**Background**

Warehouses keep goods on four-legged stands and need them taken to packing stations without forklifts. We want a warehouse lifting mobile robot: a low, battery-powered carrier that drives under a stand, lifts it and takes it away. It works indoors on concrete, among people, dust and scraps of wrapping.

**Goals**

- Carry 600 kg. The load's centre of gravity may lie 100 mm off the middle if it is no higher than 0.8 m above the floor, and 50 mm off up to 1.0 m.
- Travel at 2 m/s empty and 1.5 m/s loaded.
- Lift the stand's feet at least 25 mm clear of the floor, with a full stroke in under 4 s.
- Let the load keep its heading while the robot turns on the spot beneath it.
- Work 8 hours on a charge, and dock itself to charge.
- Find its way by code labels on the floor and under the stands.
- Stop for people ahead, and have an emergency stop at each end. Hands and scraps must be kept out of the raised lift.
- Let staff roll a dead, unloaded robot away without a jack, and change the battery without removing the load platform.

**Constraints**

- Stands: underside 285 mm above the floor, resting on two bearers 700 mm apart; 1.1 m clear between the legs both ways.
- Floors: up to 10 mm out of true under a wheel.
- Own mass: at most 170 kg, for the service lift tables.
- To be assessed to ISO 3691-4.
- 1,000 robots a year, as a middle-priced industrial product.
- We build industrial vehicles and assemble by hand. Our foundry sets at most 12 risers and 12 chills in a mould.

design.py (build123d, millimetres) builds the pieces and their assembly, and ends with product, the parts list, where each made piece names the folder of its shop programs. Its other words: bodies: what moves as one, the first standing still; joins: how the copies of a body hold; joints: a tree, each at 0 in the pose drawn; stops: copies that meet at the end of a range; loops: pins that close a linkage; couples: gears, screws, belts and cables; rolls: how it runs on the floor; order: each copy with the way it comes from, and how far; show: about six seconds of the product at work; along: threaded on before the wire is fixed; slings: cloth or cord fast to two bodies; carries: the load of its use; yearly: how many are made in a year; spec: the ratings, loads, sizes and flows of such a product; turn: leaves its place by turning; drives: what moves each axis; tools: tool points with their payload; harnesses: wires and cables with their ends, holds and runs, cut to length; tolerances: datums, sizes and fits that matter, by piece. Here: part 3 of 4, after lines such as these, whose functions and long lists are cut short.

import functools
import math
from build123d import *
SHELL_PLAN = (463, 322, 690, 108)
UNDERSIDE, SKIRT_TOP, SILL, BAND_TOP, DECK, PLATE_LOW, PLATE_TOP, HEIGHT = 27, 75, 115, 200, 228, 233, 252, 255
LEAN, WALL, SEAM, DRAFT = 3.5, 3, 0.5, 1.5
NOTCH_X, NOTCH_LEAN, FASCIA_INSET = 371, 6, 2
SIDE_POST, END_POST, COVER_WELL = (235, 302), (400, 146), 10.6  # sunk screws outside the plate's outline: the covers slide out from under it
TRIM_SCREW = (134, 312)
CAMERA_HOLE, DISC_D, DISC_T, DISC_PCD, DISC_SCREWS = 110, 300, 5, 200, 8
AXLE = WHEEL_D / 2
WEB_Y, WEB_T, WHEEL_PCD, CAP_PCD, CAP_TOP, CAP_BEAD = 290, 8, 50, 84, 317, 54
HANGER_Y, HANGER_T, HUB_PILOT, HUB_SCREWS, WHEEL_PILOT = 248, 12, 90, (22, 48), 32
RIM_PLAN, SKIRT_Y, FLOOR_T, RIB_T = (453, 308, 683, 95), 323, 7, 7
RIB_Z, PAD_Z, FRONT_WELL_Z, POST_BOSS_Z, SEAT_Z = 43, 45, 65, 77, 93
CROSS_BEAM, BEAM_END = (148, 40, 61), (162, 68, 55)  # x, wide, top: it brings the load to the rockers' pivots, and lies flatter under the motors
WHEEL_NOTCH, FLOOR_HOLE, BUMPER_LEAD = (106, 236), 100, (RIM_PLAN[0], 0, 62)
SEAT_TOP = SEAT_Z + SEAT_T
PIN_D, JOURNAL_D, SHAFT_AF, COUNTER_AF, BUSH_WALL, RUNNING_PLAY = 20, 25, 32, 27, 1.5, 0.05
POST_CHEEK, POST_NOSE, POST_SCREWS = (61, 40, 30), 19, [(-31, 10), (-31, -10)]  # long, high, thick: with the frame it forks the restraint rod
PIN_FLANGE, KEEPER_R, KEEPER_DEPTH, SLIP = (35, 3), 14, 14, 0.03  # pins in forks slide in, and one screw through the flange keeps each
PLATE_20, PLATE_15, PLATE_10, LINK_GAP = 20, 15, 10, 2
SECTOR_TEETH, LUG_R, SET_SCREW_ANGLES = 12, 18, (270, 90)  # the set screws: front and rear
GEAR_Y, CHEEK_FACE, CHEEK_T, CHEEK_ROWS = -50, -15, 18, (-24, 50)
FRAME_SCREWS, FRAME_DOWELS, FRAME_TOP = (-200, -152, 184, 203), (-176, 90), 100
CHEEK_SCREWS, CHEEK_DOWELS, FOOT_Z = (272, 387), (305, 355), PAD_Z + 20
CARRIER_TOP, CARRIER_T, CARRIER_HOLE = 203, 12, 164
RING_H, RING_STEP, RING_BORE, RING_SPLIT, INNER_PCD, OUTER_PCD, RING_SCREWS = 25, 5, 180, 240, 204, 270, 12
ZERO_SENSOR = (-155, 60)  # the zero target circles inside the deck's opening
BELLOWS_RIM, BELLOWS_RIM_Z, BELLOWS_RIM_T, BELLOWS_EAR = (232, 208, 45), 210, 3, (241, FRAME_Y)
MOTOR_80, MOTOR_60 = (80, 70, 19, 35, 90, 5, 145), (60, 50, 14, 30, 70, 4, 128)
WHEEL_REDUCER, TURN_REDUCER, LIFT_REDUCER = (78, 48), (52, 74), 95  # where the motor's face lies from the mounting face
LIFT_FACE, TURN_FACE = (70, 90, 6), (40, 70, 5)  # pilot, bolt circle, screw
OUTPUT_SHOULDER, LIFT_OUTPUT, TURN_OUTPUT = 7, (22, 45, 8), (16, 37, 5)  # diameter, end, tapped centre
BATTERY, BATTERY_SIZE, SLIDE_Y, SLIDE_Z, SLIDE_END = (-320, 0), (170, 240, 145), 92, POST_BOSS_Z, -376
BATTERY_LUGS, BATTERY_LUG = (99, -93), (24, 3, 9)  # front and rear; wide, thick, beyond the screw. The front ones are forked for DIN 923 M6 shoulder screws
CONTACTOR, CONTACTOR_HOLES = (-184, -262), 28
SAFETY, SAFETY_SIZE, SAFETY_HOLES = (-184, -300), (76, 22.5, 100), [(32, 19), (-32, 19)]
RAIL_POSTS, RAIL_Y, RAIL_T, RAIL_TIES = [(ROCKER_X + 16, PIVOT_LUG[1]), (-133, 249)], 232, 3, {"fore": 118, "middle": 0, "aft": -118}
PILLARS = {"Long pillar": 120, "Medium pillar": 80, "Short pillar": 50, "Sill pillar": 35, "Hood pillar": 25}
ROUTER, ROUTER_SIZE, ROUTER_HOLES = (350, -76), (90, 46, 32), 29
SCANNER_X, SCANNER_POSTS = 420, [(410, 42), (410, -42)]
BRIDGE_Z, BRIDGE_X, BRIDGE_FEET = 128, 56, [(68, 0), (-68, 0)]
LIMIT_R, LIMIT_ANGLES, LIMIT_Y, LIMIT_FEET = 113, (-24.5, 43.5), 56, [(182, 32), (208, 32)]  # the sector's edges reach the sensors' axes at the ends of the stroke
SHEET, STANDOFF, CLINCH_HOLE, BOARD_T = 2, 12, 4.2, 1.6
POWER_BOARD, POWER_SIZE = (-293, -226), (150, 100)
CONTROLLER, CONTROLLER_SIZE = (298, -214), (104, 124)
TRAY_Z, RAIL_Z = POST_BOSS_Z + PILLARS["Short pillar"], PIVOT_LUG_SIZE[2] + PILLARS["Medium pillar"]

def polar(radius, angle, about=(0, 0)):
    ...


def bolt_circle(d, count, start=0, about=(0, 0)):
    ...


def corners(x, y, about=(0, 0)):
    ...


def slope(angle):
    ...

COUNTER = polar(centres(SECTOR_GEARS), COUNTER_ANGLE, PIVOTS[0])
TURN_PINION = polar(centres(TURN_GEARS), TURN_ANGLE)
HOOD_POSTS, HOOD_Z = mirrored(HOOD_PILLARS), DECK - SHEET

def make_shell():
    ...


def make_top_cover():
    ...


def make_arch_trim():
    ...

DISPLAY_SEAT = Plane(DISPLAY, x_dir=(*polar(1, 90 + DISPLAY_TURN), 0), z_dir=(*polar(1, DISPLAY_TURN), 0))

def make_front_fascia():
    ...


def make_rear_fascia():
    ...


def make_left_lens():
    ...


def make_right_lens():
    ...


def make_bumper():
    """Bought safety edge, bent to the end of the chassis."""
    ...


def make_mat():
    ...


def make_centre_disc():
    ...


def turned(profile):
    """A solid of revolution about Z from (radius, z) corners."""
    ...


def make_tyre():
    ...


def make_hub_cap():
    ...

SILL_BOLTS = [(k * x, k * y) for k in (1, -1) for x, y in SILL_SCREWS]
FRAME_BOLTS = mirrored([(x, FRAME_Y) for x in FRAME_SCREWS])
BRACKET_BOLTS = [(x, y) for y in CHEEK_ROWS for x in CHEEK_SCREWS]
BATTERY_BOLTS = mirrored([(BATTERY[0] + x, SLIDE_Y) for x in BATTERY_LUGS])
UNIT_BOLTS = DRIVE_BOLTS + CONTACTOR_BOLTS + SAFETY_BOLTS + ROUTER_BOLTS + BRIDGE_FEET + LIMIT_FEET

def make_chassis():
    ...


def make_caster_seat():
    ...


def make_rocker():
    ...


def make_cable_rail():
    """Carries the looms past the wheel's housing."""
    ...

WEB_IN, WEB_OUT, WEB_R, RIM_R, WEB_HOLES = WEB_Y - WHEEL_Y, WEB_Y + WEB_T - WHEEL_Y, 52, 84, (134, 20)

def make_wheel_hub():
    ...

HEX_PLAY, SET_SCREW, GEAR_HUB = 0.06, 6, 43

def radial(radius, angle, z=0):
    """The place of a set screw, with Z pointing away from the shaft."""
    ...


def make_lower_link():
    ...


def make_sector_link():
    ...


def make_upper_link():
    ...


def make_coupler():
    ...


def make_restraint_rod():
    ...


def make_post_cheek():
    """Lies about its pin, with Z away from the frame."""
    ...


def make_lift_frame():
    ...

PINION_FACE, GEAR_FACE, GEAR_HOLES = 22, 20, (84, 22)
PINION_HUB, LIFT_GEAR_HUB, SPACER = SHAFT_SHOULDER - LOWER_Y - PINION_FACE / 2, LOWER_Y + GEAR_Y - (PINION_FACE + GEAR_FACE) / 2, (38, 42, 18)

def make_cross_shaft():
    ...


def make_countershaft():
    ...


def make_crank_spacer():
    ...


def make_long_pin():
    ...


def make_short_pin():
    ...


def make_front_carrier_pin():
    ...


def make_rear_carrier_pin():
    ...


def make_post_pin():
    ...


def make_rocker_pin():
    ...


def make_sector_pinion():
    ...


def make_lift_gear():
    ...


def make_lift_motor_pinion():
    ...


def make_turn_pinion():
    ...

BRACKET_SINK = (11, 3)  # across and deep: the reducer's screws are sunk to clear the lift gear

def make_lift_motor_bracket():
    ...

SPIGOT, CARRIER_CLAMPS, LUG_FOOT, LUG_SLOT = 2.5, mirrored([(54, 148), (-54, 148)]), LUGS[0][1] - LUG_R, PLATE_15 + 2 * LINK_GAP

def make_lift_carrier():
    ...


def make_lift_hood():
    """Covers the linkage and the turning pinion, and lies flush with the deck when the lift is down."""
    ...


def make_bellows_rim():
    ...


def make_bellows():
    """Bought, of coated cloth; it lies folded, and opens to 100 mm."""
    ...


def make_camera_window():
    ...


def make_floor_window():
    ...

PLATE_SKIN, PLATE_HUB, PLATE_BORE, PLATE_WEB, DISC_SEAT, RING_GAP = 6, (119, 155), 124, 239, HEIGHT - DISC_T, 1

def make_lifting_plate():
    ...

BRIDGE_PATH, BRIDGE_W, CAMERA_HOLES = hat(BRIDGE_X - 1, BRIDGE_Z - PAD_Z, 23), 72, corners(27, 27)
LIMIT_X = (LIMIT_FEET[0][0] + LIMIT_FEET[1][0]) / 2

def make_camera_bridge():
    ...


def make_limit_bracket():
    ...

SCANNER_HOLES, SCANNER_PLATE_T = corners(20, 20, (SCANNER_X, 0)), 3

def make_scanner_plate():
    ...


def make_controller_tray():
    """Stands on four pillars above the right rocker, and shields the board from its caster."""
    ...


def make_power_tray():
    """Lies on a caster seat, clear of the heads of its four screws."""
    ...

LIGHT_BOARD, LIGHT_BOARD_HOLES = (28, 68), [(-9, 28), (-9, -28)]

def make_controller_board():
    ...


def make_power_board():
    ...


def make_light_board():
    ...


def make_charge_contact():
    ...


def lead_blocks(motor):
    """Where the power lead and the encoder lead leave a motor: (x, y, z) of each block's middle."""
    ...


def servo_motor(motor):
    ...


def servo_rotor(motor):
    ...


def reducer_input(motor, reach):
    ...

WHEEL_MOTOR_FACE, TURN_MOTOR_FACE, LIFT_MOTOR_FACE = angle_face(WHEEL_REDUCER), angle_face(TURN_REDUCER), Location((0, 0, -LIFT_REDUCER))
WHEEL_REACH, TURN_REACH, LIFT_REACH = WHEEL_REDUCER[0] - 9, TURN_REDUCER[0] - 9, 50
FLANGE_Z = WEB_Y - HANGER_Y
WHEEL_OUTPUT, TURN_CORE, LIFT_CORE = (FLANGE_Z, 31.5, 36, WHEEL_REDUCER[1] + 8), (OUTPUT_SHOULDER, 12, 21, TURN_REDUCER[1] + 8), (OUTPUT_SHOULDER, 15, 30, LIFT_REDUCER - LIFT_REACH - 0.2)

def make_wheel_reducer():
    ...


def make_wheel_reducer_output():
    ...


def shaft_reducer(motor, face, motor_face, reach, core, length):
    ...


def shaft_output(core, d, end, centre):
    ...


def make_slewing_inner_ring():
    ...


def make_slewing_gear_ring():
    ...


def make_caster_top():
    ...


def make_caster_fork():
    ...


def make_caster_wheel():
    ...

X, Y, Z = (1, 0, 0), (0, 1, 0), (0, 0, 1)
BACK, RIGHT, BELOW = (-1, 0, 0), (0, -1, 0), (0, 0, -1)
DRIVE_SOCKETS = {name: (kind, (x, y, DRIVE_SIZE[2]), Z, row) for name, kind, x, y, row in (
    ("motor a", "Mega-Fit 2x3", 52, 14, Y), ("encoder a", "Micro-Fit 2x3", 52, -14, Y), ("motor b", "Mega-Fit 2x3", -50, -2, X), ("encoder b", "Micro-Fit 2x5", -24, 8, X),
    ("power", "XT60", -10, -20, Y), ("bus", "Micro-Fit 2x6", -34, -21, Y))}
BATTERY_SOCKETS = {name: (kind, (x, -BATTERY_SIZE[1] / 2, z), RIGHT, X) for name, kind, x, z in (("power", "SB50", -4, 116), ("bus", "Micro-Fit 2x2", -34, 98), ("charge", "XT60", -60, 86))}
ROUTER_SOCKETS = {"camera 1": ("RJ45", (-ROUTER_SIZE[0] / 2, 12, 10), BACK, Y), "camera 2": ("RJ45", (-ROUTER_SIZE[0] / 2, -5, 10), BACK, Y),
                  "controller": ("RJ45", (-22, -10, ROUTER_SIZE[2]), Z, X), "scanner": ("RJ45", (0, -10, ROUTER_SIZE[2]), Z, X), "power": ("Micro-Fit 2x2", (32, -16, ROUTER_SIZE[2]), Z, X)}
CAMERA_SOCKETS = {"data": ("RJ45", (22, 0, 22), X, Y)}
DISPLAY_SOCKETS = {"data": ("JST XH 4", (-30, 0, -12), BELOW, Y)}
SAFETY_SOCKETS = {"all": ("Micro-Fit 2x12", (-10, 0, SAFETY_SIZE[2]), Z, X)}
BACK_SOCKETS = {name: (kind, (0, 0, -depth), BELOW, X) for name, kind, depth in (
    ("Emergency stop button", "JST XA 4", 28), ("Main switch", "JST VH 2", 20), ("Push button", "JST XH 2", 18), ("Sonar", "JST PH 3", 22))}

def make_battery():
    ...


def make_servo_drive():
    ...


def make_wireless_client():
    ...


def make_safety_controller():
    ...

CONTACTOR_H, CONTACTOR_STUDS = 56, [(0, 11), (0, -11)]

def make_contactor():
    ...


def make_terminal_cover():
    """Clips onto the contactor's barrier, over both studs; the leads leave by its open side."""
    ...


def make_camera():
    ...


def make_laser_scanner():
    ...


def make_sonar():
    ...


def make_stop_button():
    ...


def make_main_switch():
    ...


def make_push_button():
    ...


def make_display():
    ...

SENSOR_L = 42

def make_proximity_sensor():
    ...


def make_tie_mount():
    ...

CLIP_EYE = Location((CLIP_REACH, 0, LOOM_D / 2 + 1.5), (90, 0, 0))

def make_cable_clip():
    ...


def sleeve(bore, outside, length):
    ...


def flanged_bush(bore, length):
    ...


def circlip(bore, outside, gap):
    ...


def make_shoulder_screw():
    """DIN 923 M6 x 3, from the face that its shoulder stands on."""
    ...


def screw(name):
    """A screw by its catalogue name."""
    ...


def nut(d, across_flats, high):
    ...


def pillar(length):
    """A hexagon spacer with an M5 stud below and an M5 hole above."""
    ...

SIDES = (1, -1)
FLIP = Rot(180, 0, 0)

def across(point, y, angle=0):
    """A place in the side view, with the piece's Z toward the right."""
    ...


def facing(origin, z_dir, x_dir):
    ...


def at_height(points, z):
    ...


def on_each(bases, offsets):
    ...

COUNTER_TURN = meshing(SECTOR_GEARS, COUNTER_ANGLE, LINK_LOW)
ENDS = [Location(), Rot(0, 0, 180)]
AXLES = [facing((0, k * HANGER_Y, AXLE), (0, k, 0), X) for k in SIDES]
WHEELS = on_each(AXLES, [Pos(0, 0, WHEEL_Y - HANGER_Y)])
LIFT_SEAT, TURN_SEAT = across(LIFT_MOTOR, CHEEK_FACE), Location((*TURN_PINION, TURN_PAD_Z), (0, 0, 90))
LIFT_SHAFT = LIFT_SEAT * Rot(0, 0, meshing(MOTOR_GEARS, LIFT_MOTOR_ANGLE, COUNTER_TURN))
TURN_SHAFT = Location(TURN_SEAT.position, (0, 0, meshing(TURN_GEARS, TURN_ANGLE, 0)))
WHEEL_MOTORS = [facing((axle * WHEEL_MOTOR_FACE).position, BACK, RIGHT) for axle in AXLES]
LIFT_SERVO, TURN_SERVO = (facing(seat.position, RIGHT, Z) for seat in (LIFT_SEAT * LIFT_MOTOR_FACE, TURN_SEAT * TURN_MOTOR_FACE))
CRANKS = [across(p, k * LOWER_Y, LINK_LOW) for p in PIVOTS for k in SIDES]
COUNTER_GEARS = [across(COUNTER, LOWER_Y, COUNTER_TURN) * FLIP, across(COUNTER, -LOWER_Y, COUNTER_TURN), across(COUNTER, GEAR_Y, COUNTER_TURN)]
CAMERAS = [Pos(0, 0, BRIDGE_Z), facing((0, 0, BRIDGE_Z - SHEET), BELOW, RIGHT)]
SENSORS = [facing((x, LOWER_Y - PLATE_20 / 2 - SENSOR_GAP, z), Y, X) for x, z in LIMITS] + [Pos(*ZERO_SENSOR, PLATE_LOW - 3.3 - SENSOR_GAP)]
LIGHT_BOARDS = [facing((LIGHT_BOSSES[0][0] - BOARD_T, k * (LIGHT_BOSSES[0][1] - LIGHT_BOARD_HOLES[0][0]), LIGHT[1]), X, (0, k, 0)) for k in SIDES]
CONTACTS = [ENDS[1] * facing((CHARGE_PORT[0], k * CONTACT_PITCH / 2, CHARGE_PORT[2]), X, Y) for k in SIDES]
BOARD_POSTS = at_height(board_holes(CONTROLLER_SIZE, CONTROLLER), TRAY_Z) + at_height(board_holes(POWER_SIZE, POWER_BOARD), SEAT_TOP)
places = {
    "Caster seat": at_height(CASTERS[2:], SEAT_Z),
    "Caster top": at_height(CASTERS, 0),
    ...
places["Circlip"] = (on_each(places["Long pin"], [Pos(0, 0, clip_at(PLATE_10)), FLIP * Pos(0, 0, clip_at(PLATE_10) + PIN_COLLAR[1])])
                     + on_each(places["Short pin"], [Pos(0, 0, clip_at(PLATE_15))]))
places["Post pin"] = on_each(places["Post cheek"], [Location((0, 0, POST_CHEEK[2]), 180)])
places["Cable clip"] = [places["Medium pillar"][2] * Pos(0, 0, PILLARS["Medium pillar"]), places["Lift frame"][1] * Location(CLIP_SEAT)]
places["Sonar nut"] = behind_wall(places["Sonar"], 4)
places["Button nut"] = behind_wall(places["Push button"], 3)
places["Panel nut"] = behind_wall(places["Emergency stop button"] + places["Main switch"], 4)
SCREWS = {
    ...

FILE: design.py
    "Keeper screw with thread lock": ("ISO7380 M4x12", on_each(places["Rocker pin"] + places["Front carrier pin"] + places["Rear carrier pin"] + places["Post pin"], [Pos(KEEPER_R, 0, PIN_FLANGE[1])])),
    "Cheek screw": ("ISO4762 M10x45", on_each(places["Post cheek"], at_height(POST_SCREWS, POST_CHEEK[2]))),
    "Wheel reducer screw": ("ISO4762 M6x20", on_each(AXLES, [p * FLIP for p in at_height(corners(*HUB_SCREWS), -8)])),
    "Wheel screw": ("ISO4762 M6x20", on_each(WHEELS, at_height(bolt_circle(WHEEL_PCD, 8), WEB_OUT))),
    "Hub cap screw": ("ISO7380 M4x8", on_each(places["Hub cap"], at_height(bolt_circle(CAP_PCD, 6), 2))),
    "Motor screw": ("ISO4762 M5x20", on_each(WHEEL_MOTORS + [LIFT_SERVO], [p * FLIP for p in at_height(bolt_circle(MOTOR_80[4], 4, 45), -8)])),
    "Turn motor screw": ("ISO4762 M4x16", [TURN_SERVO * p * FLIP for p in at_height(bolt_circle(MOTOR_60[4], 4, 45), -8)]),
    "Lift reducer screw": ("ISO4762 M6x25", on_each([LIFT_SEAT], at_height(bolt_circle(LIFT_FACE[1], 4, 45), CHEEK_T - BRACKET_SINK[1]))),
    "Turn reducer screw": ("ISO7380 M5x25", at_height(bolt_circle(TURN_FACE[1], 4, 45, TURN_PINION), CARRIER_TOP)),
    "Pinion screw with thread lock": ("ISO7380 M5x12", on_each(places["Pinion washer"], [Pos(0, 0, 1.5)])),
    "Large pinion screw": ("ISO7380 M8x16", on_each(places["Large pinion washer"], [Pos(0, 0, 3)])),
    "Hood screw with thread lock": ("ISO7380 M5x12", at_height(HOOD_POSTS, DECK)),
    "Rim screw with thread lock": ("ISO7380 M5x12", at_height(corners(*BELLOWS_EAR), BELLOWS_RIM_Z + BELLOWS_RIM_T)),
    "Frame screw": ("ISO4762 M8x35", at_height(FRAME_BOLTS[:4], FOOT_Z)),
    "Long frame screw": ("ISO4762 M8x70", at_height(FRAME_BOLTS[4:], FRAME_TOP)),
    "Bracket screw": ("ISO4762 M8x35", at_height(BRACKET_BOLTS, FOOT_Z)),

    "Link set screw": ("ISO4026 M6x12", [place * radial((SHAFT_AF - HEX_PLAY) / 2 + 12, SET_SCREW_ANGLES[n // 2]) for n, place in enumerate(CRANKS)]),
    "Gear set screw": ("ISO4026 M6x8", [gear * radial((COUNTER_AF - HEX_PLAY) / 2 + 8, 90, length / 2) for gear, length in zip(COUNTER_GEARS, 2 * [PINION_FACE + PINION_HUB] + [GEAR_FACE + LIFT_GEAR_HUB])]),
    "Ring screw": ("ISO4762 M8x25", at_height(bolt_circle(INNER_PCD, RING_SCREWS, 15), CARRIER_TOP + RING_H - 11)),
    "Plate screw": ("ISO4762 M8x25", at_height(bolt_circle(OUTER_PCD, RING_SCREWS, 15), DISC_SEAT - 8.5)),
    "Disc screw": ("ISO10642 M5x16", at_height(bolt_circle(DISC_PCD, DISC_SCREWS), HEIGHT)),
    "Zero target screw": ("ISO7380 M6x8", [Pos(*ZERO_SENSOR, PLATE_LOW) * FLIP]),
    "Unit screw with nylon patch": ("ISO7380 M5x12", at_height(UNIT_BOLTS, PAD_Z + SHEET)),
    "Battery screw with thread lock": ("ISO4762 M6x16", at_height(BATTERY_BOLTS[2:], SLIDE_Z + BATTERY_LUG[1])),
    "Camera screw": ("ISO4762 M4x16", at_height(CAMERA_HOLES, BRIDGE_Z + 3)),
    "Scanner screw": ("ISO7380 M3x8", on_each(at_height(SCANNER_HOLES, SEAT_Z), [FLIP])),
    "Scanner plate screw": ("ISO7380 M5x12", at_height(SCANNER_POSTS, SEAT_Z + SCANNER_PLATE_T)),
    "Board screw": ("ISO7380 M3x8", on_each(BOARD_POSTS, [Pos(0, 0, STANDOFF + BOARD_T)])),
    "Light screw": ("TAPPING 2.9x9.5", on_each(LIGHT_BOARDS, [p * FLIP for p in at_height(LIGHT_BOARD_HOLES, 0)])),
    "Trim screw": ("ISO7380 M5x12", at_height(corners(*TRIM_SCREW), POST_BOSS_Z + WALL)),
    "Sill screw": ("ISO7380 M5x16", at_height(SILL_BOLTS, SILL + WALL)),
    "Cover screw": ("ISO7380 M5x12", at_height(corners(*SIDE_POST) + corners(*END_POST), BAND_TOP + WALL)),
}
places |= {name: spots for name, (_, spots) in SCREWS.items()}


# ======== Wiring ========
# 48 V   battery with its 40 A fuse -> contactor -> a 25 A fuse for each drive. A drive draws 16 A at a wheel's rating and is set to 18 A at most,
#        so peak torque is there at low speed. 3 A on average, 38 A at most. A diode across the contactor always lets braking current back.
# 48 V   battery -> 4 A blade fuse, which breaks 1000 A at 80 V DC -> main switch -> converter, and precharge through its own relay and 250 mA fuse
#        charge contacts -> the battery's own charge fuse and relay, 16 A, open off the dock
# 24 V   converter, 5 A: safety controller, contactor coil and four brakes, 2.3 A; behind a 2.5 A fuse the drives' logic, controller,
#        wireless client with its cameras, scanner, sensors and lights, 1.7 A
# 5 V    controller, 1 A: display, buzzer and the controller's own 3.3 V
# Left wheel and lift: motor, brake and encoder on channels a and b of the left drive, by "Left wheel ..." and "Lift"
# Right wheel and turn: likewise on the right drive, by "Right wheel ..." and "Turn", which also brings the zero sensor
# Drives and battery: CAN from the controller by "Trunk", then "Battery bus", "Right drive bus" and "Rear floor"
# Limit sensors and sonars: inputs of the controller, by "Front floor" and "Front fascia". Cameras and scanner: Ethernet to the wireless client
# Stop: two pulsed, normally closed channels through both buttons and both bumpers, and the scanner's two field outputs, go to the safety controller.
#       It drops SAFE, which is wired to the quick-stop input of each drive: they brake at 1.2 m/s2, with no word from the controller or CAN.
#       Each drive sends it its wheel's encoder pulses. At rest, at once if a wheel leaves the ramp, and after 1.8 s at the latest,
#       it drops both torque-off lines and HOLD, which feeds the contactor and the brakes.
#       A stop by button or bumper is latched until the reset button is pressed and the mirror contact shows the contactor open.
# Fields: from the wheels' speeds the safety controller picks one of the scanner's four, by two complementary pairs. They reach 2.2 m at 2 m/s,
#       1.3 m up to 1.5, 0.5 m up to 0.8; up to 0.3 m/s the field reaches 0.2 m and passes between a rack's legs. A field stops the robot and leaves the torque on:
#       at rest or backing at a creep it is muted, so the robot can lift, lower and back away; a forward pulse ends the muting.
#       With the lift up, the controller only turns the robot or drives it forward.
# Brakes: each channel of a drive has its own brake supply. Channel b, lift or plate, has HOLD alone. Channel a, the wheel, has WHEEL_BRAKE,
#       which HOLD or the release button feeds through a diode each: while held, the button opens the wheel brakes only, with the torque still off.
# There is no fan.

# Nets of the boards' sockets, from pin 1 on
BUS = ["+24V", "GND", "CANH", "CANL"]
SPEEDS = [[f"{hand}_SPEED_{track}" for track in "AB"] for hand in ("LEFT", "RIGHT")]
SELECT = ["SELECT_A1", "SELECT_A2", "SELECT_B1", "SELECT_B2"]
LEFT_BUS, RIGHT_BUS = ([*BUS, "STO_A", "STO_B", "WHEEL_BRAKE", "RELEASE", "HOLD", "SAFE", *speed] for speed in SPEEDS)
TRUNK = ["+24V", "GND", *BUS, "TEST_A", "TEST_B", "STOP_A", "STOP_B", "FIELD_A", "FIELD_B", "SAFE", "COIL", "PRECHARGE", "+5V", "LCD_TX", "LCD_RX", *SELECT]
SAFETY_PLUG = [*2 * ["MAIN_24V", "GND"], "HOLD", "TEST_A", "TEST_B", "LOOP_A", "LOOP_B", "FIELD_A", "FIELD_B", "MIRROR", "RESET", *SPEEDS[0], "SAFE", "STO_A", "STO_B", *SELECT, *SPEEDS[1]]
COIL_PLUG = ["HOLD", "COIL", "+24V", "MIRROR"]
REAR_FASCIA = ["KEY_IN", "KEY", "STOP_A", "REAR_A", "STOP_B", "REAR_B", "+5V", "GND", "LCD_TX", "LCD_RX", "+24V", "RESET", "MAIN_24V", "RELEASE"]
REAR_EDGE = ["REAR_A", "LOOP_A", "REAR_B", "LOOP_B"]
FRONT_FASCIA = ["TEST_A", "FRONT_A", "TEST_B", "FRONT_B", *[net for n in (1, 2, 3, 4) for net in ("+24V", "GND", f"SONAR_{n}")], "+24V", "LIGHT", "+24V", "LIGHT"]
FRONT_FLOOR = ["FRONT_A", "STOP_A", "FRONT_B", "STOP_B", *[net for n in (1, 2) for net in ("+24V", "GND", f"LIMIT_{n}")], "+24V", "GND", "+24V", "GND", "FIELD_A", "FIELD_B", *SELECT]
CORE_COLOURS = ["brown", "blue", "black", "white", "green", "yellow", "grey", "pink", "red", "violet", "orange"]
CORE_COLOURS += [f"white-{stripe}" for stripe in CORE_COLOURS if stripe != "white"] + ["brown-green"]
NET_COLOURS = {"+24V": "red", "MAIN_24V": "red", "+5V": "orange", "GND": "black", "CANH": "yellow", "CANL": "green", "KEY_IN": "brown", "KEY": "brown", "LIGHT": "blue", "COIL": "blue"}
BRAKE_AMPS = {"WHEEL_BRAKE": 0.5, "HOLD": 0.5, "GND": 1.1}  # in a drive's bus
PATCH_D, BODY_OPEN = 4.5, {"after": "Sill screw-1"}  # the looms on the floor are tied earlier, before the lift, its drive and the battery cover them


def on_fascia(copy, y, z=191):
    """A seat on the inside of a fascia's bowed wall."""
    k, bow = 1 if "Front" in copy else -1, SHELL_PLAN[2]
    radius = bow - FASCIA_INSET - WALL - 0.05 - (z - SKIRT_TOP) * slope(LEAN)
    c, s = polar(1, math.degrees(math.asin(y / radius)))
    return copy, (k * (SHELL_PLAN[0] - bow + radius * c), y, z), (-k * c, -s, -slope(LEAN)), (-k * s, c, 0)


FLOOR, REDUCER_TOP = UNDERSIDE + FLOOR_T, AXLE + 42
WHEEL_LEADS = [[(motor * Pos(block)).position.Y for block in lead_blocks(MOTOR_80)] for motor in WHEEL_MOTORS]
# Tie mounts: what each sticks to, where, which way is up, and the way of the bundle
TIE_MOUNTS = {
    **{f"wheel {n} {kind}": (f"Wheel reducer-{n}", (20, y, REDUCER_TOP), Z, X) for n in (1, 2) for kind, y in zip(("power", "encoder"), WHEEL_LEADS[n - 1])},
    **{f"motor {n}": (f"Wheel motor-{n}", (110, WHEEL_LEADS[n - 1][1], AXLE + MOTOR_80[0] / 2), Z, X) for n in (1, 2)},
    "bridge": ("Camera bridge-1", (BRIDGE_X, -26, 96), X, Z), "client": ("Wireless client-1", (ROUTER[0] + ROUTER_SIZE[0] / 2, ROUTER[1], 66), X, Y),
    **{f"floor {n}": ("Chassis-1", (SLIDE_END - 15, k * 50, FLOOR), Z, Y) for n, k in enumerate(SIDES, 1)},
    "camera 1": ("Chassis-1", (CROSS_BEAM[0], -50, CROSS_BEAM[2]), Z, X), "camera 2": ("Chassis-1", (203, -64, FLOOR), Z, X),
    "limit 1": ("Chassis-1", (335, 78, FLOOR), Z, X), "limit 2": ("Chassis-1", (240, 20, FLOOR), Z, Y), "bracket": ("Limit bracket-1", (180, LIMIT_Y, 115), RIGHT, Z),
    "tray": ("Power tray-1", (-385, -200, SEAT_TOP + SHEET), Z, Y),
    "corner": ("Caster seat-1", (-368, 202, SEAT_TOP), Z, (0.8, 0.6, 0)), "seat": ("Caster seat-1", (-275, 197, SEAT_TOP), Z, X),
    **{f"front {n}": on_fascia("Front fascia-1", y) for n, y in enumerate((-205, -128, 10, 128, 205), 1)},
    **{f"rear {n}": on_fascia("Rear fascia-1", y) for n, y in enumerate((-165, -50, 56, 198), 1)},
}
places["Tie mount"] = [facing(at, up, along) for _, at, up, along in TIE_MOUNTS.values()]


def xyz(place):
    return [round(v, 2) for v in place]


def mount(name, bundle):
    n = list(TIE_MOUNTS).index(name)
    return tie(f"Tie mount-{n + 1}", (places["Tie mount"][n] * Pos(0, 0, 6.2 + bundle / 2)).position, TIE_MOUNTS[name][3])


def clip(n):
    return {"by": f"Cable clip-{n}", "at": xyz((places["Cable clip"][n - 1] * CLIP_EYE).position), "along": Y}


def tie(copy, at, along):
    return {"tie": copy, "at": xyz(at), "along": xyz(along)}


def rail_ties(n, bundle):
    return {name: tie(f"Cable rail-{n}", (x, SIDES[n - 1] * (RAIL_Y - 0.2 - bundle / 2), RAIL_Z + RAIL_T / 2), X) for name, x in RAIL_TIES.items()}


def socket(copy, frame, kind, at, out, row):
    return {"on": copy, "by": kind, "at": xyz((frame * Pos(at)).position), **{key: xyz((frame * Pos(way)).position - frame.position) for key, way in (("out", out), ("row", row))}}


def drive_socket(n, name):
    return socket(f"Servo drive-{n}", places["Servo drive"][n - 1], *DRIVE_SOCKETS[name])


def battery_socket(name):
    return socket("Battery-1", Pos(*BATTERY, SLIDE_Z), *BATTERY_SOCKETS[name])


def router_socket(name):
    return socket("Wireless client-1", Pos(*ROUTER, PAD_Z), *ROUTER_SOCKETS[name])


def back_socket(name, n):
    return socket(f"{name}-{n}", places[name][n - 1], *BACK_SOCKETS[name])


def power_board(number):
    return {"board": "Power board-1", "ref": f"J{number}"}


def controller(number):
    return {"board": "Controller board-1", "ref": f"J{number}"}


def tail(copy, frame, depth, **more):
    """The lead that a unit brings along, from the middle of its back."""
    return socket(copy, frame, "lead", (0, 0, -depth), BELOW, X) | more


def motor_leads(copy, frame, motor, outward=0):
    """The leads leave toward the shaft, or turned outward by so many degrees."""
    power, encoder = (frame * Location((x, y - 2, z), (-outward, 0, 0)) * Pos(0, 2, 9) * FLIP for x, y, z in lead_blocks(motor))
    pins = {str(n): xyz((power * Pos(*p)).position) for n, p in enumerate(bolt_circle(6.6, 5, 90), 1)}
    return tail(copy, power, 0, pins=pins), tail(copy, encoder, 0)


def ring(copy, size, at, out, axis):
    return {"on": copy, "by": f"ring M{size}", "at": xyz(at), "out": out, "row": axis}


def wires(nets, start, first, count, end, size="AWG24", amps=0.1, **net_amps):
    return [[net, f"{start}.{first + n}", f"{end}.{n + 1}", f"{size} {NET_COLOURS.get(net, 'white')}", net_amps.get(net, amps)] for n, net in enumerate(nets[first - 1:first - 1 + count])]


def cable(nets, start, first, count, end, kind, d, amps=0.1, **net_amps):
    return {"kind": f"{count}x{kind}", "d": d, "from": start, "to": end,
            "cores": [[net, str(first + n), str(n + 1), CORE_COLOURS[n], net_amps.get(net, amps if net in BUS[:2] else 0.1)] for n, net in enumerate(nets[first - 1:first - 1 + count])]}


def supply(plus, start, end, size=12, amps=18):
    return [["GND", f"{start}.1", f"{end}.1", f"AWG{size} silicone black", amps], [plus, f"{start}.2", f"{end}.2", f"AWG{size} silicone red", amps]]


def phases(axis, size, amps):
    leads = [("U", size, "red", amps), ("V", size, "white", amps), ("W", size, "black", amps), ("BRAKE", 16, "brown", 0.5), ("BRAKE_0V", 16, "blue", 0.5)]
    return [[f"{axis}_{net}", f"output.{n}", f"motor.{n}", f"AWG{awg} silicone {colour}", a] for n, (net, awg, colour, a) in enumerate(leads, 1)]


def feedback(axis):
    return cable([f"{axis}_{net}" for net in ("5V", "0V", "DATA_P", "DATA_N")], "input", 1, 4, "encoder", "0.14 screened twisted robot cable", 4.4)


def patch(start, end):
    return {"kind": "Cat5e patch cable", "d": PATCH_D, "from": start, "to": end, "amps": 0.15}


def harness(name, ends, runs, holds=None, **conductors):
    return {"name": name, **BODY_OPEN, "ends": ends, "holds": holds or {}, "runs": runs, **conductors}


def covered(cover, *via):
    return {"via": list(via), "cover": cover}


STUDS = [(CONTACTOR[0] + x, CONTACTOR[1] + y, PAD_Z + CONTACTOR_H) for x, y in CONTACTOR_STUDS]
BUMPER_TAILS = [tail(f"Bumper-{n}", end * facing(BUMPER_LEAD, X, Y), 0.8) for n, end in enumerate(ENDS, 1)]
UNDER_BATTERY = [[-400, 172, 115], [-416, 150, 96], [-411, 126, 68], [-393, 100, 52]]  # from a caster's seat, round the pillar and down to the floor
HARNESSES = [
    harness("Battery", {"pack": battery_socket("power"), "board": power_board(1) | {"keyed": "a male socket"}}, [["pack", 82, [-318, -186, 186], "board"]], wires=supply("BAT", "pack", "board", 10, 38), after="Terminal cover-1"),
    harness("Battery bus", {"board": power_board(6), "pack": battery_socket("bus")}, [covered("twisted", "board", 85, [-351, -172, 169], "pack")], wires=wires(BUS, "board", 1, 4, "pack")),
    harness("Charge", {"pack": battery_socket("charge") | BODY_OPEN, **{pole: ring(f"Charge contact-{n}", 6, places["Contact nut"][n - 1].position, out, X)
                                                             for n, pole, out in ((1, "minus", RIGHT), (2, "plus", (0, -0.8, 0.6)))}},
            [["pack", 140, [-380, -158, 150], [-386, -142, 136], [-404, -131, 137], [-421, -116, 140], "fork"], ["fork", 47, "minus"], ["fork", 105, [-430, -25, 158], "plus"]], {"fork": {"at": [-425, -80, 142], "along": Y}},
            wires=[["CHARGE_0V", "pack.1", "minus.1", "AWG12 silicone black", 16], ["CHARGE", "pack.2", "plus.1", "AWG12 silicone red", 16]], after="Contact nut-1"),
    harness("Contactor", {"board": power_board(2) | {"keyed": "a female socket"}, "out": ring("Contactor-1", 5, STUDS[0], X, Z), "in": ring("Contactor-1", 5, STUDS[1], X, Z)},
            [covered("sleeve", "board", 210, [-258, -210, 192], [-170, -250, 188], "pillar"), ["pillar", 70, [-154, -270, 110], "in"], ["pillar", 67, [-152, -251, 110], "out"]],
            {"pillar": tie("Long pillar-10", (RAIL_POSTS[1][0] - 12, -RAIL_POSTS[1][1] - 2, 150), Z)},
            wires=[["BAT", "board.1", "in.1", "AWG10 silicone red", 36], ["DRIVE", "board.2", "out.1", "AWG10 silicone orange", 36]]),
    harness("Contactor coil", {"board": power_board(5), "coil": tail("Contactor-1", facing((*CONTACTOR, PAD_Z + 44), X, Y), 20, pitch=1.6)}, [["board", 85, [-214, -261, 140], [-210, -262, 104], "coil"]],
            wires=wires(COIL_PLUG, "board", 1, 4, "coil", amps=0.2)),
    harness("Safety", {"board": power_board(12), "unit": socket("Safety controller-1", Pos(*SAFETY, PAD_Z), *SAFETY_SOCKETS["all"])}, [covered("braid", "board", 125, [-236, -276, 172], [-208, -294, 186], "unit")],
            wires=wires(SAFETY_PLUG, "board", 1, 5, "unit", "AWG22", 2.2) + wires(SAFETY_PLUG, "board", 1, 24, "unit")[5:]),
    harness("Right drive supply", {"board": power_board(3), "drive": drive_socket(2, "power")}, [["board", 160, [-205, -200, 180], [-170, -220, 158], "drive"]], wires=supply("RIGHT_48V", "board", "drive")),
    harness("Right drive bus", {"board": power_board(7), "drive": drive_socket(2, "bus")}, [covered("twisted", "board", 90, [-214, -236, 150], [-192, -228, 135], "drive")], wires=wires(RIGHT_BUS, "board", 1, 12, "drive", **BRAKE_AMPS)),
    harness("Rear floor", {"supply": power_board(4), "bus": power_board(8), "edge": power_board(10), "bumper": BUMPER_TAILS[1], "drive": drive_socket(1, "power"), "node": drive_socket(1, "bus")},
            [["supply", 230, [-290, -254, 170], [-345, -276, 150], [-382, -262, 122], "tray"], ["bus", 255, [-352, -260, 183], [-328, -278, 184], [-324, -294, 152], [-356, -290, 124], [-381, -254, 120], "tray"],
             ["edge", 100, [-376, -240, 152], [-387, -228, 128], "tray"], covered("braid", "tray", 195, *[[x, -y, z] for x, y, z in UNDER_BATTERY], "right"), ["right", 100, [-404, -12, 54], "bumper"],
             covered("braid", "right", 102, "left", 208, *UNDER_BATTERY[::-1], "corner", 100, "seat"), ["seat", 160, [-235, 190, 138], [-185, 189, 152], "drive"], ["seat", 115, [-215, 184, 140], "node"]],
            {"tray": mount("tray", 13), "right": mount("floor 2", 13), "left": mount("floor 1", 12), "corner": mount("corner", 12), "seat": mount("seat", 12)}, wires=supply("LEFT_48V", "supply", "drive"),
            cables=[cable(LEFT_BUS, "bus", 1, 12, "node", "0.25 twisted cable", 7.2, **BRAKE_AMPS), cable(REAR_EDGE, "edge", 1, 4, "bumper", "0.14 cable", 3.9)], after="Long pillar-1"),
    harness("Rear fascia", {"board": power_board(9), "switch": back_socket("Main switch", 1), "button": back_socket("Emergency stop button", 2), "reset": back_socket("Push button", 1) | {"keyed": "a blue housing"},
                            "release": back_socket("Push button", 2) | {"keyed": "a red housing"}, "display": socket("Display-1", ENDS[1] * Location(DISPLAY_SEAT), *DISPLAY_SOCKETS["data"])},
            [covered("braid", "board", 118, [-385, -200, 186], "a", 120, "b", 105, "c", 150, [-420, 122, 194], "d"), ["a", 65, [-411, -132, 182], "switch"],
             ["board", 90, [-372, -185, 165], "reset"], ["board", 85, [-372, -185, 152], [-390, -166, 140], "release"],
             ["d", 95, [-398, 192, 178], [-400, 156, 162], "display"], ["d", 105, [-375, 218, 188], [-356, 225, 168], "button"]],
            {name: mount(f"rear {n}", 6) for n, name in enumerate("abcd", 1)},
            wires=wires(REAR_FASCIA, "board", 1, 2, "switch", "AWG20", 2.4) + wires(REAR_FASCIA, "board", 3, 4, "button") + wires(REAR_FASCIA, "board", 7, 4, "display", amps=0.2)
            + wires(REAR_FASCIA, "board", 11, 2, "reset") + wires(REAR_FASCIA, "board", 13, 2, "release", "AWG22", 1)),
    harness("Trunk", {"power": power_board(11), "controller": controller(1)}, [["power", 160, [-205, -222, 194], "aft", 120, "middle", 120, "fore", 180, [228, -227, 206], "controller"]], rail_ties(2, 7.9),
            cables=[cable(TRUNK, "power", 1, 22, "controller", "0.14 screened twisted cable", 7.9, 0.7)]),
    harness("Front fascia", {"board": controller(3), "button": back_socket("Emergency stop button", 1), **{f"sonar{n}": back_socket("Sonar", n) for n in (1, 2, 3, 4)},
                             **{f"light{n}": {"board": f"Light board-{n}", "ref": "J1"} for n in (1, 2)}},
            [["board", 60, [350, -232, 174], [362, -226, 160], "button"], ["board", 65, [347, -254, 174], [354, -266, 160], "light2"],
             covered("braid", "board", 120, [355, -240, 194], [392, -230, 194], "a", 80, "b", 145, [433, -92, 194], "c", 125, [433, 92, 194], "d"),
             ["a", 80, [404, -176, 186], [391, -163, 170], "sonar4"], ["b", 75, [418, -106, 196], [402, -95, 186], "sonar2"], ["c", 125, [425, 72, 194], [403, 86, 184], "sonar1"],
             ["d", 90, [414, 154, 188], [391, 160, 172], "sonar3"], ["d", 85, "e", 120, [385, 240, 188], [352, 256, 168], "light1"]],
            {name: mount(f"front {n}", bundle) for n, (name, bundle) in enumerate(zip("abcde", (7, 6, 5.5, 4, 3)), 1)},
            wires=wires(FRONT_FASCIA, "board", 1, 4, "button") + [wire for n in (1, 2, 3, 4) for wire in wires(FRONT_FASCIA, "board", 3 * n + 2, 3, f"sonar{n}")]
            + wires(FRONT_FASCIA, "board", 17, 2, "light1") + wires(FRONT_FASCIA, "board", 19, 2, "light2")),
    harness("Front floor", {"board": controller(4), "client": router_socket("power"), "scanner": tail("Laser scanner-1", facing((SCANNER_X + 4, 0, 112), Y, X), 25, pitch=2, **BODY_OPEN), "bumper": BUMPER_TAILS[0],
                            **{f"limit{n}": tail(f"Proximity sensor-{n}", SENSORS[n - 1], SENSOR_L) for n in (1, 2)}},
            [covered("braid", "board", 135, [352, -166, 190], [386, -136, 186], "pillar", 57, [400, -133, 120], "fork", 65, "post"), ["fork", 55, [392, -96, 104], "client"], ["fork", 105, [420, -70, 112], "scanner"],
             ["post", 105, [424, -42, 66], [430, -6, 62], "bumper"], ["post", 245, [423, -42, 58], [424, 50, 52], [395, 78, 49], "a", 140, [275, 77, 49], [249, 55, 49], "b"], ["b", 105, [228, -6, 53], [204, 16, 62], "limit1"],
             ["b", 160, [222, -10, 52], [182, 24, 70], "bracket", 94, [181, 27, 168], "limit2"]],
            {"pillar": tie("Long pillar-6", (END_POST[0], 10 - END_POST[1], 150), Z), "fork": {"at": [402, -116, 104], "along": [0.3, 0.8, -0.5]}, "post": mount("client", 8.5),
             "a": mount("limit 1", 6), "b": mount("limit 2", 6), "bracket": mount("bracket", 3.5)},
            wires=wires(FRONT_FLOOR, "board", 11, 2, "client", amps=0.7) + wires(FRONT_FLOOR, "board", 13, 8, "scanner", amps=0.15),
            cables=[cable(FRONT_FLOOR, "board", 1, 4, "bumper", "0.14 cable", 3.9), *[cable(FRONT_FLOOR, "board", 3 * n + 2, 3, f"limit{n}", "0.14 cable", 3.5) for n in (1, 2)]], after="Long pillar-1"),
    harness("Controller network", {"board": controller(2), "client": router_socket("controller")}, [["board", 185, [316, -140, 194], [326, -95, 160], "client"]], cables=[patch("board", "client")]),
    harness("Scanner network", {"scanner": tail("Laser scanner-1", facing((SCANNER_X - 14, 0, 122), Y, X), 25), "client": router_socket("scanner")},
            [["scanner", 125, [398, -62, 132], [366, -84, 134], "client"]], cables=[patch("scanner", "client")]),
    harness("Cameras", {**{f"camera{n}": socket(f"Camera-{n}", CAMERAS[n - 1], *CAMERA_SOCKETS["data"]) for n in (1, 2)}, **{f"port{n}": router_socket(f"camera {n}") for n in (1, 2)}},
            [["camera1", 81, [66, -14, 136], "bridge", 112, [80, -36, 68], "a"], ["camera2", 176, [10, -66, 100], [38, -62, 88], [76, -45, 75], "a"], ["a", 68, [176, -57, 59], "b"],
             ["b", 86, [228, -66, 49], "port1"], ["b", 88, [228, -71, 49], "port2"]], {"bridge": mount("bridge", PATCH_D), "a": mount("camera 1", 8), "b": mount("camera 2", 8)}, cables=[patch(f"camera{n}", f"port{n}") for n in (1, 2)], after="@controller tray"),
    harness("Lift", {"output": drive_socket(1, "motor b"), "input": drive_socket(1, "encoder b"), **dict(zip(("motor", "encoder"), motor_leads("Lift motor-1", LIFT_SERVO, MOTOR_80, 90)))},
            [covered("sleeve", "motor", 174, [244, 182, 169], [196, 210, 188], "fore", 125, "middle", 125, "aft", 165, [-188, 210, 185], "output"), ["encoder", 170, [190, 226, 202], "fore"], ["aft", 150, [-168, 219, 180], "input"]], rail_ties(1, 12),
            wires=phases("LIFT", 14, 18), cables=[feedback("LIFT")]),
    harness("Turn", {"output": drive_socket(2, "motor b"), "input": drive_socket(2, "encoder b"), "zero": tail("Proximity sensor-3", SENSORS[2], SENSOR_L),
                     **dict(zip(("motor", "encoder"), motor_leads("Turn motor-1", TURN_SERVO, MOTOR_60)))},
            [["motor", 55, "carrier"], ["encoder", 95, "carrier"], ["zero", 140, [-204, 54, 150], "carrier"], covered("braid", "carrier", 165, [-210, -62, 112], "frame"), ["frame", 100, [-200, -192, 140], "output"],
             ["frame", 95, [-184, -182, 136], "input"]], {"carrier": clip(1), "frame": clip(2)},
            wires=phases("TURN", 16, 10), cables=[feedback("TURN"), cable(4 * [None] + ["ZERO_24V", "ZERO_0V", "ZERO"], "input", 5, 3, "zero", "0.14 robot cable", 3.5)]),
]
for n, hand in enumerate(("Left", "Right"), 1):
    (power, encoder), (power_y, encoder_y) = motor_leads(f"Wheel motor-{n}", WHEEL_MOTORS[n - 1], MOTOR_80), WHEEL_LEADS[n - 1]
    HARNESSES += [
        harness(f"{hand} wheel power", {"motor": power, "output": drive_socket(n, "motor a")}, [covered("sleeve", "motor", 150, "reducer", 170, [-68, power_y, 166], "output")],
                {"reducer": mount(f"wheel {n} power", 10)}, wires=phases(hand.upper(), 14, 18)),
        harness(f"{hand} wheel encoder", {"encoder": encoder, "input": drive_socket(n, "encoder a")}, [["encoder", 95, "case", 95, "reducer", 165, [-68, encoder_y, 160], "input"]],
                {"case": mount(f"motor {n}", 4.4), "reducer": mount(f"wheel {n} encoder", 4.4)}, cables=[feedback(hand.upper())]),
    ]


def placed(piece, spots):
    return [spot * piece for spot in spots]


def screws(name):
    return placed(screw(SCREWS[name][0]), places[name])


if __name__ == "__main__":
    motor_80, rotor_80, bush_20 = servo_motor(MOTOR_80), servo_rotor(MOTOR_80), flanged_bush(PIN_D, PLATE_15)
    assembly = Compound(children=[
        Location() * make_chassis(),  # Chassis-1
        *placed(make_caster_seat(), places["Caster seat"]),  # Caster seat
        *placed(make_caster_top(), places["Caster top"]),  # Caster top
        *placed(make_caster_fork(), places["Caster top"]),  # Caster fork
        *placed(make_caster_wheel(), places["Caster wheel"]),  # Caster wheel
        *placed(make_rocker(), AXLES),  # Rocker
        *placed(bush_20, places["Rocker bush"]),  # Rocker bush
        *placed(make_rocker_pin(), places["Rocker pin"]),  # Rocker pin
        *placed(make_cable_rail(), places["Cable rail"]),  # Cable rail
        *placed(make_wheel_reducer(), AXLES),  # Wheel reducer
        *placed(make_wheel_reducer_output(), AXLES),  # Wheel reducer output
        *placed(reducer_input(MOTOR_80, WHEEL_REACH), WHEEL_MOTORS),  # Wheel reducer input
        *placed(motor_80, WHEEL_MOTORS),  # Wheel motor
        *placed(rotor_80, WHEEL_MOTORS),  # Wheel motor rotor
        *placed(make_wheel_hub(), WHEELS),  # Wheel hub
        *placed(make_tyre(), WHEELS),  # Tyre
        *placed(make_hub_cap(), places["Hub cap"]),  # Hub cap
        *placed(make_lift_frame(), places["Lift frame"]),  # Lift frame
        *placed(flanged_bush(JOURNAL_D, PLATE_20), places["Shaft bush"]),  # Shaft bush
        *placed(bush_20, places["Countershaft bush"]),  # Countershaft bush
        *placed(make_cross_shaft(), places["Cross shaft"]),  # Cross shaft
        *placed(make_sector_link(), CRANKS[:2]),  # Sector link
        *placed(make_lower_link(), CRANKS[2:]),  # Lower link
        *placed(make_upper_link(), places["Upper link"]),  # Upper link
        *placed(make_coupler(), places["Coupler"]),  # Coupler
        *placed(make_restraint_rod(), places["Restraint rod"]),  # Restraint rod
        *placed(bush_20, places["Link bush"]),  # Link bush
        *placed(flanged_bush(PIN_D, PLATE_10), places["Coupler bush"]),  # Coupler bush
        *placed(make_post_cheek(), places["Post cheek"]),  # Post cheek
        *placed(make_post_pin(), places["Post pin"]),  # Post pin
        *placed(make_long_pin(), places["Long pin"]),  # Long pin
        *placed(make_short_pin(), places["Short pin"]),  # Short pin
        *placed(circlip(PIN_D - 1, PIN_D + 5, 3), places["Circlip"]),  # Circlip
        *placed(make_front_carrier_pin(), places["Front carrier pin"]),  # Front carrier pin
        *placed(make_rear_carrier_pin(), places["Rear carrier pin"]),  # Rear carrier pin
        *placed(make_crank_spacer(), places["Crank spacer"]),  # Crank spacer
        *placed(turned([(0, 0), (3.2, 0), (4, 0.8), (4, 23.2), (3.2, 24), (0, 24)]), places["Dowel"]),  # Dowel
        across(COUNTER, 0, COUNTER_TURN) * make_countershaft(),  # Countershaft-1
        *placed(make_sector_pinion(), COUNTER_GEARS[:2]),  # Sector pinion
        COUNTER_GEARS[2] * make_lift_gear(),  # Lift gear-1
        Location() * make_lift_motor_bracket(),  # Lift motor bracket-1
        LIFT_SHAFT * make_lift_motor_pinion(),  # Lift motor pinion-1
        LIFT_SEAT * shaft_reducer(MOTOR_80, LIFT_FACE, LIFT_MOTOR_FACE, LIFT_REACH, LIFT_CORE, LIFT_REDUCER),  # Lift reducer-1
        LIFT_SHAFT * shaft_output(LIFT_CORE, *LIFT_OUTPUT),  # Lift reducer output-1
        LIFT_SERVO * reducer_input(MOTOR_80, LIFT_REACH),  # Lift reducer input-1
        LIFT_SERVO * motor_80,  # Lift motor-1
        LIFT_SERVO * rotor_80,  # Lift motor rotor-1
        Location() * make_lift_carrier(),  # Lift carrier-1
        Pos(0, 0, CARRIER_TOP + SPIGOT) * make_camera_window(),  # Camera window-1
        Pos(0, 0, FLOOR) * make_floor_window(),  # Floor window-1
        Pos(0, 0, CARRIER_TOP) * make_slewing_inner_ring(),  # Slewing inner ring-1
        Pos(0, 0, CARRIER_TOP) * make_slewing_gear_ring(),  # Slewing gear ring-1
        TURN_SHAFT * make_turn_pinion(),  # Turn pinion-1
        TURN_SEAT * shaft_reducer(MOTOR_60, TURN_FACE, TURN_MOTOR_FACE, TURN_REACH, TURN_CORE, TURN_REDUCER[1] + 30),  # Turn reducer-1
        TURN_SHAFT * shaft_output(TURN_CORE, *TURN_OUTPUT),  # Turn reducer output-1
        TURN_SERVO * reducer_input(MOTOR_60, TURN_REACH),  # Turn reducer input-1
        TURN_SERVO * servo_motor(MOTOR_60),  # Turn motor-1
        TURN_SERVO * servo_rotor(MOTOR_60),  # Turn motor rotor-1

        *placed(sleeve(5.3, 20, 1.5), places["Pinion washer"]),  # Pinion washer
        *placed(sleeve(8.4, 30, 3), places["Large pinion washer"]),  # Large pinion washer
        Pos(0, 0, BELLOWS_RIM_Z) * make_bellows_rim(),  # Bellows rim-1
        Pos(0, 0, BELLOWS_RIM_Z + BELLOWS_RIM_T) * make_bellows(),  # Bellows-1
        Pos(0, 0, HOOD_Z) * make_lift_hood(),  # Lift hood-1
        Location() * make_lifting_plate(),  # Lifting plate-1
        Pos(0, 0, PLATE_TOP) * make_mat(),  # Mat-1
        Pos(0, 0, DISC_SEAT) * make_centre_disc(),  # Centre disc-1
        *placed(make_shell(), ENDS),  # Shell
        *placed(make_top_cover(), ENDS),  # Top cover
        *placed(make_arch_trim(), ENDS),  # Arch trim
        *placed(make_bumper(), ENDS),  # Bumper
        ENDS[0] * make_front_fascia(),  # Front fascia-1
        ENDS[1] * make_rear_fascia(),  # Rear fascia-1
        Location() * make_left_lens(),  # Left lens-1
        Location() * make_right_lens(),  # Right lens-1
        *placed(make_light_board(), LIGHT_BOARDS),  # Light board
        *placed(make_sonar(), places["Sonar"]),  # Sonar
        *placed(nut(18, 24, 4), places["Sonar nut"]),  # Sonar nut
        *placed(make_stop_button(), places["Emergency stop button"]),  # Emergency stop button
        places["Main switch"][0] * make_main_switch(),  # Main switch-1
        *placed(nut(22, 27, 4), places["Panel nut"]),  # Panel nut
        *placed(make_push_button(), places["Push button"]),  # Push button
        *placed(nut(16, 19, 3), places["Button nut"]),  # Button nut
        ENDS[1] * Location(DISPLAY_SEAT) * make_display(),  # Display-1
        *placed(make_charge_contact(), CONTACTS),  # Charge contact
        *placed(nut(6, 10, 5.2), places["Contact nut"]),  # Contact nut
        Pos(*BATTERY, SLIDE_Z) * make_battery(),  # Battery-1
        *placed(make_shoulder_screw(), places["Shoulder screw"]),  # Shoulder screw
        *placed(make_servo_drive(), places["Servo drive"]),  # Servo drive
        Pos(*CONTACTOR, PAD_Z) * make_contactor(),  # Contactor-1
        *placed(nut(5, 8, 6.2), places["Contactor nut"]),  # Contactor nut
        Pos(*CONTACTOR, PAD_Z + CONTACTOR_H) * make_terminal_cover(),  # Terminal cover-1
        Pos(*SAFETY, PAD_Z) * make_safety_controller(),  # Safety controller-1
        Pos(*ROUTER, PAD_Z) * make_wireless_client(),  # Wireless client-1
        Pos(0, 0, TRAY_Z) * make_controller_tray(),  # Controller tray-1
        Pos(0, 0, SEAT_TOP) * make_power_tray(),  # Power tray-1
        *placed(sleeve(3, CLINCH_HOLE, STANDOFF), places["Board standoff"]),  # Board standoff
        Pos(*CONTROLLER, TRAY_Z + STANDOFF) * make_controller_board(),  # Controller board-1
        Pos(*POWER_BOARD, SEAT_TOP + STANDOFF) * make_power_board(),  # Power board-1
        Pos(0, 0, PAD_Z) * make_camera_bridge(),  # Camera bridge-1
        *placed(make_camera(), CAMERAS),  # Camera
        *placed(nut(4, 7, 5), places["Camera nut"]),  # Camera nut
        Pos(0, 0, SEAT_Z) * make_scanner_plate(),  # Scanner plate-1
        Pos(SCANNER_X, 0, SEAT_Z + SCANNER_PLATE_T) * make_laser_scanner(),  # Laser scanner-1
        Location((LIMIT_X, LIMIT_Y, PAD_Z), (0, 0, 90)) * make_limit_bracket(),  # Limit bracket-1
        *placed(make_proximity_sensor(), SENSORS),  # Proximity sensor
        *placed(nut(12, 18, 6), places["Sensor nut"]),  # Sensor nut
        *placed(make_tie_mount(), places["Tie mount"]),  # Tie mount
        *placed(make_cable_clip(), places["Cable clip"]),  # Cable clip
        *placed(pillar(PILLARS["Long pillar"]), places["Long pillar"]),  # Long pillar
        *placed(pillar(PILLARS["Medium pillar"]), places["Medium pillar"]),  # Medium pillar
        *placed(pillar(PILLARS["Short pillar"]), places["Short pillar"]),  # Short pillar
        *placed(pillar(PILLARS["Sill pillar"]), places["Sill pillar"]),  # Sill pillar
        *placed(pillar(PILLARS["Hood pillar"]), places["Hood pillar"]),  # Hood pillar
        *screws("Caster screw with thread lock"),  # Caster screw with thread lock
        *screws("Seat screw"),  # Seat screw
        *screws("Tray screw with thread lock"),  # Tray screw with thread lock
        *screws("Rail screw"),  # Rail screw
        *screws("Clip screw with thread lock"),  # Clip screw with thread lock
        *screws("Tow screw with nylon patch"),  # Tow screw with nylon patch
        *screws("Keeper screw with thread lock"),  # Keeper screw with thread lock
        *screws("Wheel reducer screw"),  # Wheel reducer screw
        *screws("Wheel screw"),  # Wheel screw
        *screws("Hub cap screw"),  # Hub cap screw
        *screws("Motor screw"),  # Motor screw
        *screws("Turn motor screw"),  # Turn motor screw
        *screws("Lift reducer screw"),  # Lift reducer screw
        *screws("Turn reducer screw"),  # Turn reducer screw
        *screws("Pinion screw with thread lock"),  # Pinion screw with thread lock
        *screws("Large pinion screw"),  # Large pinion screw
        *screws("Cheek screw"),  # Cheek screw
        *screws("Hood screw with thread lock"),  # Hood screw with thread lock
        *screws("Rim screw with thread lock"),  # Rim screw with thread lock
        *screws("Frame screw"),  # Frame screw
        *screws("Long frame screw"),  # Long frame screw
        *screws("Bracket screw"),  # Bracket screw
        *screws("Link set screw"),  # Link set screw
        *screws("Gear set screw"),  # Gear set screw
        *screws("Ring screw"),  # Ring screw
        *screws("Plate screw"),  # Plate screw
        *screws("Disc screw"),  # Disc screw
        *screws("Zero target screw"),  # Zero target screw
        *screws("Unit screw with nylon patch"),  # Unit screw with nylon patch
        *screws("Battery screw with thread lock"),  # Battery screw with thread lock
        *screws("Camera screw"),  # Camera screw
        *screws("Scanner screw"),  # Scanner screw
        *screws("Scanner plate screw"),  # Scanner plate screw
        *screws("Board screw"),  # Board screw
        *screws("Light screw"),  # Light screw
        *screws("Trim screw"),  # Trim screw
        *screws("Sill screw"),  # Sill screw
        *screws("Cover screw"),  # Cover screw
    ])


def copies(name, *numbers):
    """The names of these copies of a piece, or of all of them."""
    return [f"{name}-{n}" for n in numbers or range(1, len(places[name]) + 1)]


def share(name, number, size):
    """The first, second or further lot of so many copies."""
    return copies(name)[(number - 1) * size:number * size]


def put(names, way=Z, travel=60):
    return {"put": [names] if isinstance(names, str) else names, "from": way, "travel": travel}


def lead(names, *moves):
    return {"put": [names] if isinstance(names, str) else names, "path": moves}


def stick(*hosts):
    """The steps that stick the tie mounts on."""
    return [put(f"Tie mount-{n}", xyz(up), 20) for n, (host, _, up, _) in enumerate(TIE_MOUNTS.values(), 1) if host in hosts]


def group(name, first, *steps):
    return {"group": name, "steps": [{"put": [first]}, *steps]}


def thread(male, d, pitch, start, end):
    return {"male": male, "d": d, "pitch": pitch, "from": list(start), "to": list(end)}


def tapped(d, spots, depth):
    return [thread(False, d, {3: 0.5, 4: 0.7, 5: 0.8, 6: 1, 8: 1.25}[d], p.position, (p * Pos(0, 0, depth)).position) for p in spots]


def motor_threads(motor, face):
    return tapped(motor[5], on_each([face], at_height(bolt_circle(motor[4], 4, 45), 0)), 14)


def face_threads(face):
    return tapped(face[2], at_height(bolt_circle(face[1], 4, 45), 0), -14)


def bought(name, finish, grams, material="steel", **more):
    return {"bought": name, "finish": finish, "material": material, "grams": grams, **more}


BLACK, BLACK_PAINT, ORANGE = "#1b1c1f plastic", "#1f2023 paint", "#e2571e plastic"
S355, CRMO, A356, AL6061, AL5052 = "structural steel S355", "alloy steel 42CrMo4", "aluminium A356", "aluminium 6061-T6", "aluminium 5052-H32"
MADE = {
    "Chassis": (A356, BLACK_PAINT), "Caster seat": (AL6061, "aluminium"), "Rocker": (A356, BLACK_PAINT), "Cable rail": (AL5052, "aluminium"),
    "Rocker pin": (CRMO, "steel"), "Front carrier pin": (CRMO, "steel"), "Rear carrier pin": (CRMO, "steel"), "Crank spacer": ("mild steel S235", "blackened steel"), "Wheel hub": ("cast iron", "blackened steel"),
    "Tyre": ("TPU", "black rubber"),  # polyurethane of 92 Shore A, bonded to the phosphated and primed rim
    "Hub cap": ("ABS", BLACK), "Lift frame": (S355, "zinc steel"), "Cross shaft": (CRMO, "blackened steel"), "Countershaft": (CRMO, "blackened steel"),
    "Sector link": (CRMO, "blackened steel"), "Lower link": (CRMO, "blackened steel"), "Upper link": (S355, "zinc steel"), "Coupler": (S355, "zinc steel"),
    "Restraint rod": (S355, "zinc steel"), "Long pin": (CRMO, "steel"), "Short pin": (CRMO, "steel"), "Sector pinion": (CRMO, "blackened steel"),
    "Lift gear": (CRMO, "blackened steel"), "Lift motor pinion": (CRMO, "blackened steel"), "Turn pinion": (CRMO, "blackened steel"),
    "Lift motor bracket": (A356, "aluminium"), "Lifting plate": (A356, BLACK_PAINT),
    "Lift carrier": ("ductile iron", BLACK_PAINT),  # EN-GJS-600-3
    "Mat": ("rubber NBR", "#33373c rubber"), "Centre disc": (AL5052, "#33373c paint"), "Shell": ("PC-ABS", ORANGE), "Top cover": ("PC-ABS", BLACK),
    "Arch trim": ("ABS", BLACK), "Front fascia": ("PC-ABS V0", BLACK), "Rear fascia": ("PC-ABS V0", BLACK), "Left lens": ("PC", "clear"), "Right lens": ("PC", "clear"),
    "Charge contact": ("copper", "silver"), "Post cheek": (S355, "zinc steel"), "Post pin": (CRMO, "steel"), "Lift hood": (AL5052, BLACK_PAINT), "Bellows rim": (AL5052, "aluminium"),
    "Controller tray": (AL5052, "aluminium"), "Power tray": (AL5052, "aluminium"), "Camera bridge": ("galvanised steel DX51D", "zinc steel"),
    "Camera window": ("acrylic", "clear"), "Floor window": ("acrylic", "clear"), "Scanner plate": (AL5052, "aluminium"), "Limit bracket": ("galvanised steel DX51D", "zinc steel"),
    "Controller board": ("FR4", "green plastic"), "Power board": ("FR4", "green plastic"), "Light board": ("FR4", "black plastic"),
}
SERVO_750 = "servo motor 48 V 750 W 2.39 N m 3000 rpm, 80 flange, with 17-bit absolute encoder and 3.2 N m brake"
SERVO_400 = "servo motor 48 V 400 W 1.27 N m 3000 rpm, 60 flange, with 17-bit absolute encoder and 1.5 N m brake"
WHEEL_UNIT = "right-angle planetary reducer 14:1, size 90, 100 N m, flange output on taper roller bearings, sealed"
LIFT_UNIT, TURN_UNIT = "planetary reducer 70:1, size 80, 140 N m, output on taper roller bearings", "right-angle planetary reducer 40:1, size 60, 50 N m"
CASTER_UNIT = "twin-wheel swivel castor 2 x 65 x 20, polyurethane, 300 kg"
RING_UNIT = "four-point contact slewing bearing 180 x 305 x 30, sealed, outer gear module 2.5 with 120 teeth"
PILLAR_STUD, SHAFT_END_HOLE = thread(True, 5, 0.8, (0, 0, 0), (0, 0, -9)), {(d, end, centre): tapped(centre, [Pos(0, 0, end - 0.5)], -2.5 * centre) for d, end, centre in (LIFT_OUTPUT, TURN_OUTPUT)}
BOUGHT = {
    "Caster top": bought(CASTER_UNIT, "zinc steel", 480), "Caster fork": bought(CASTER_UNIT, "zinc steel", 560), "Caster wheel": bought(CASTER_UNIT, "dark grey plastic", 210, "polyurethane"),
    "Rocker bush": bought("flanged bush 20 x 23 x 16.5, PTFE-lined bronze", "bronze", 16, "bronze"),
    "Wheel motor": bought(SERVO_750, "black paint", 2400), "Wheel motor rotor": bought(SERVO_750, "steel", 850),
    "Lift motor": bought(SERVO_750, "black paint", 2400), "Lift motor rotor": bought(SERVO_750, "steel", 850),
    "Turn motor": bought(SERVO_400, "black paint", 1350), "Turn motor rotor": bought(SERVO_400, "steel", 380),
    "Wheel reducer": bought(WHEEL_UNIT, "aluminium", 2800, threads=motor_threads(MOTOR_80, WHEEL_MOTOR_FACE)),
    "Wheel reducer output": bought(WHEEL_UNIT, "steel", 1600, threads=tapped(6, at_height(bolt_circle(WHEEL_PCD, 8), FLANGE_Z), -14)),
    "Wheel reducer input": bought(WHEEL_UNIT, "steel", 180),
    "Lift reducer": bought(LIFT_UNIT, "aluminium", 1900, threads=motor_threads(MOTOR_80, LIFT_MOTOR_FACE) + face_threads(LIFT_FACE)),
    "Lift reducer output": bought(LIFT_UNIT, "steel", 600, threads=SHAFT_END_HOLE[LIFT_OUTPUT]), "Lift reducer input": bought(LIFT_UNIT, "steel", 160),
    "Turn reducer": bought(TURN_UNIT, "aluminium", 1400, threads=motor_threads(MOTOR_60, TURN_MOTOR_FACE) + face_threads(TURN_FACE)),
    "Turn reducer output": bought(TURN_UNIT, "steel", 370, threads=SHAFT_END_HOLE[TURN_OUTPUT]), "Turn reducer input": bought(TURN_UNIT, "steel", 100),
    "Slewing inner ring": bought(RING_UNIT, "blackened steel", 3800),
    "Slewing gear ring": bought(RING_UNIT, "blackened steel", 4300, threads=[thread(False, 8, 1.25, (*p, RING_STEP + RING_H), (*p, RING_STEP)) for p in bolt_circle(OUTER_PCD, RING_SCREWS, 15)]),
    "Shaft bush": bought("flanged bush 25 x 28 x 21.5, PTFE-lined bronze", "bronze", 25, "bronze"),
    "Countershaft bush": bought("flanged bush 20 x 23 x 16.5, PTFE-lined bronze", "bronze", 16, "bronze"),
    "Link bush": bought("flanged bush 20 x 23 x 16.5, PTFE-lined bronze", "bronze", 16, "bronze"),
    "Coupler bush": bought("flanged bush 20 x 23 x 11.5, PTFE-lined bronze", "bronze", 12, "bronze"),
    "Bellows": bought("pleated lift-table bellows 454 x 396, polyurethane-coated cloth, 13 closed and 100 open, with self-adhesive end frames", "black rubber", 160, "cloth"),
    "Shoulder screw": bought("shoulder screw DIN 923 M6 x 3", "zinc steel", 6, threads=[thread(True, 6, 1, (0, 0, 0), (0, 0, -9))]),
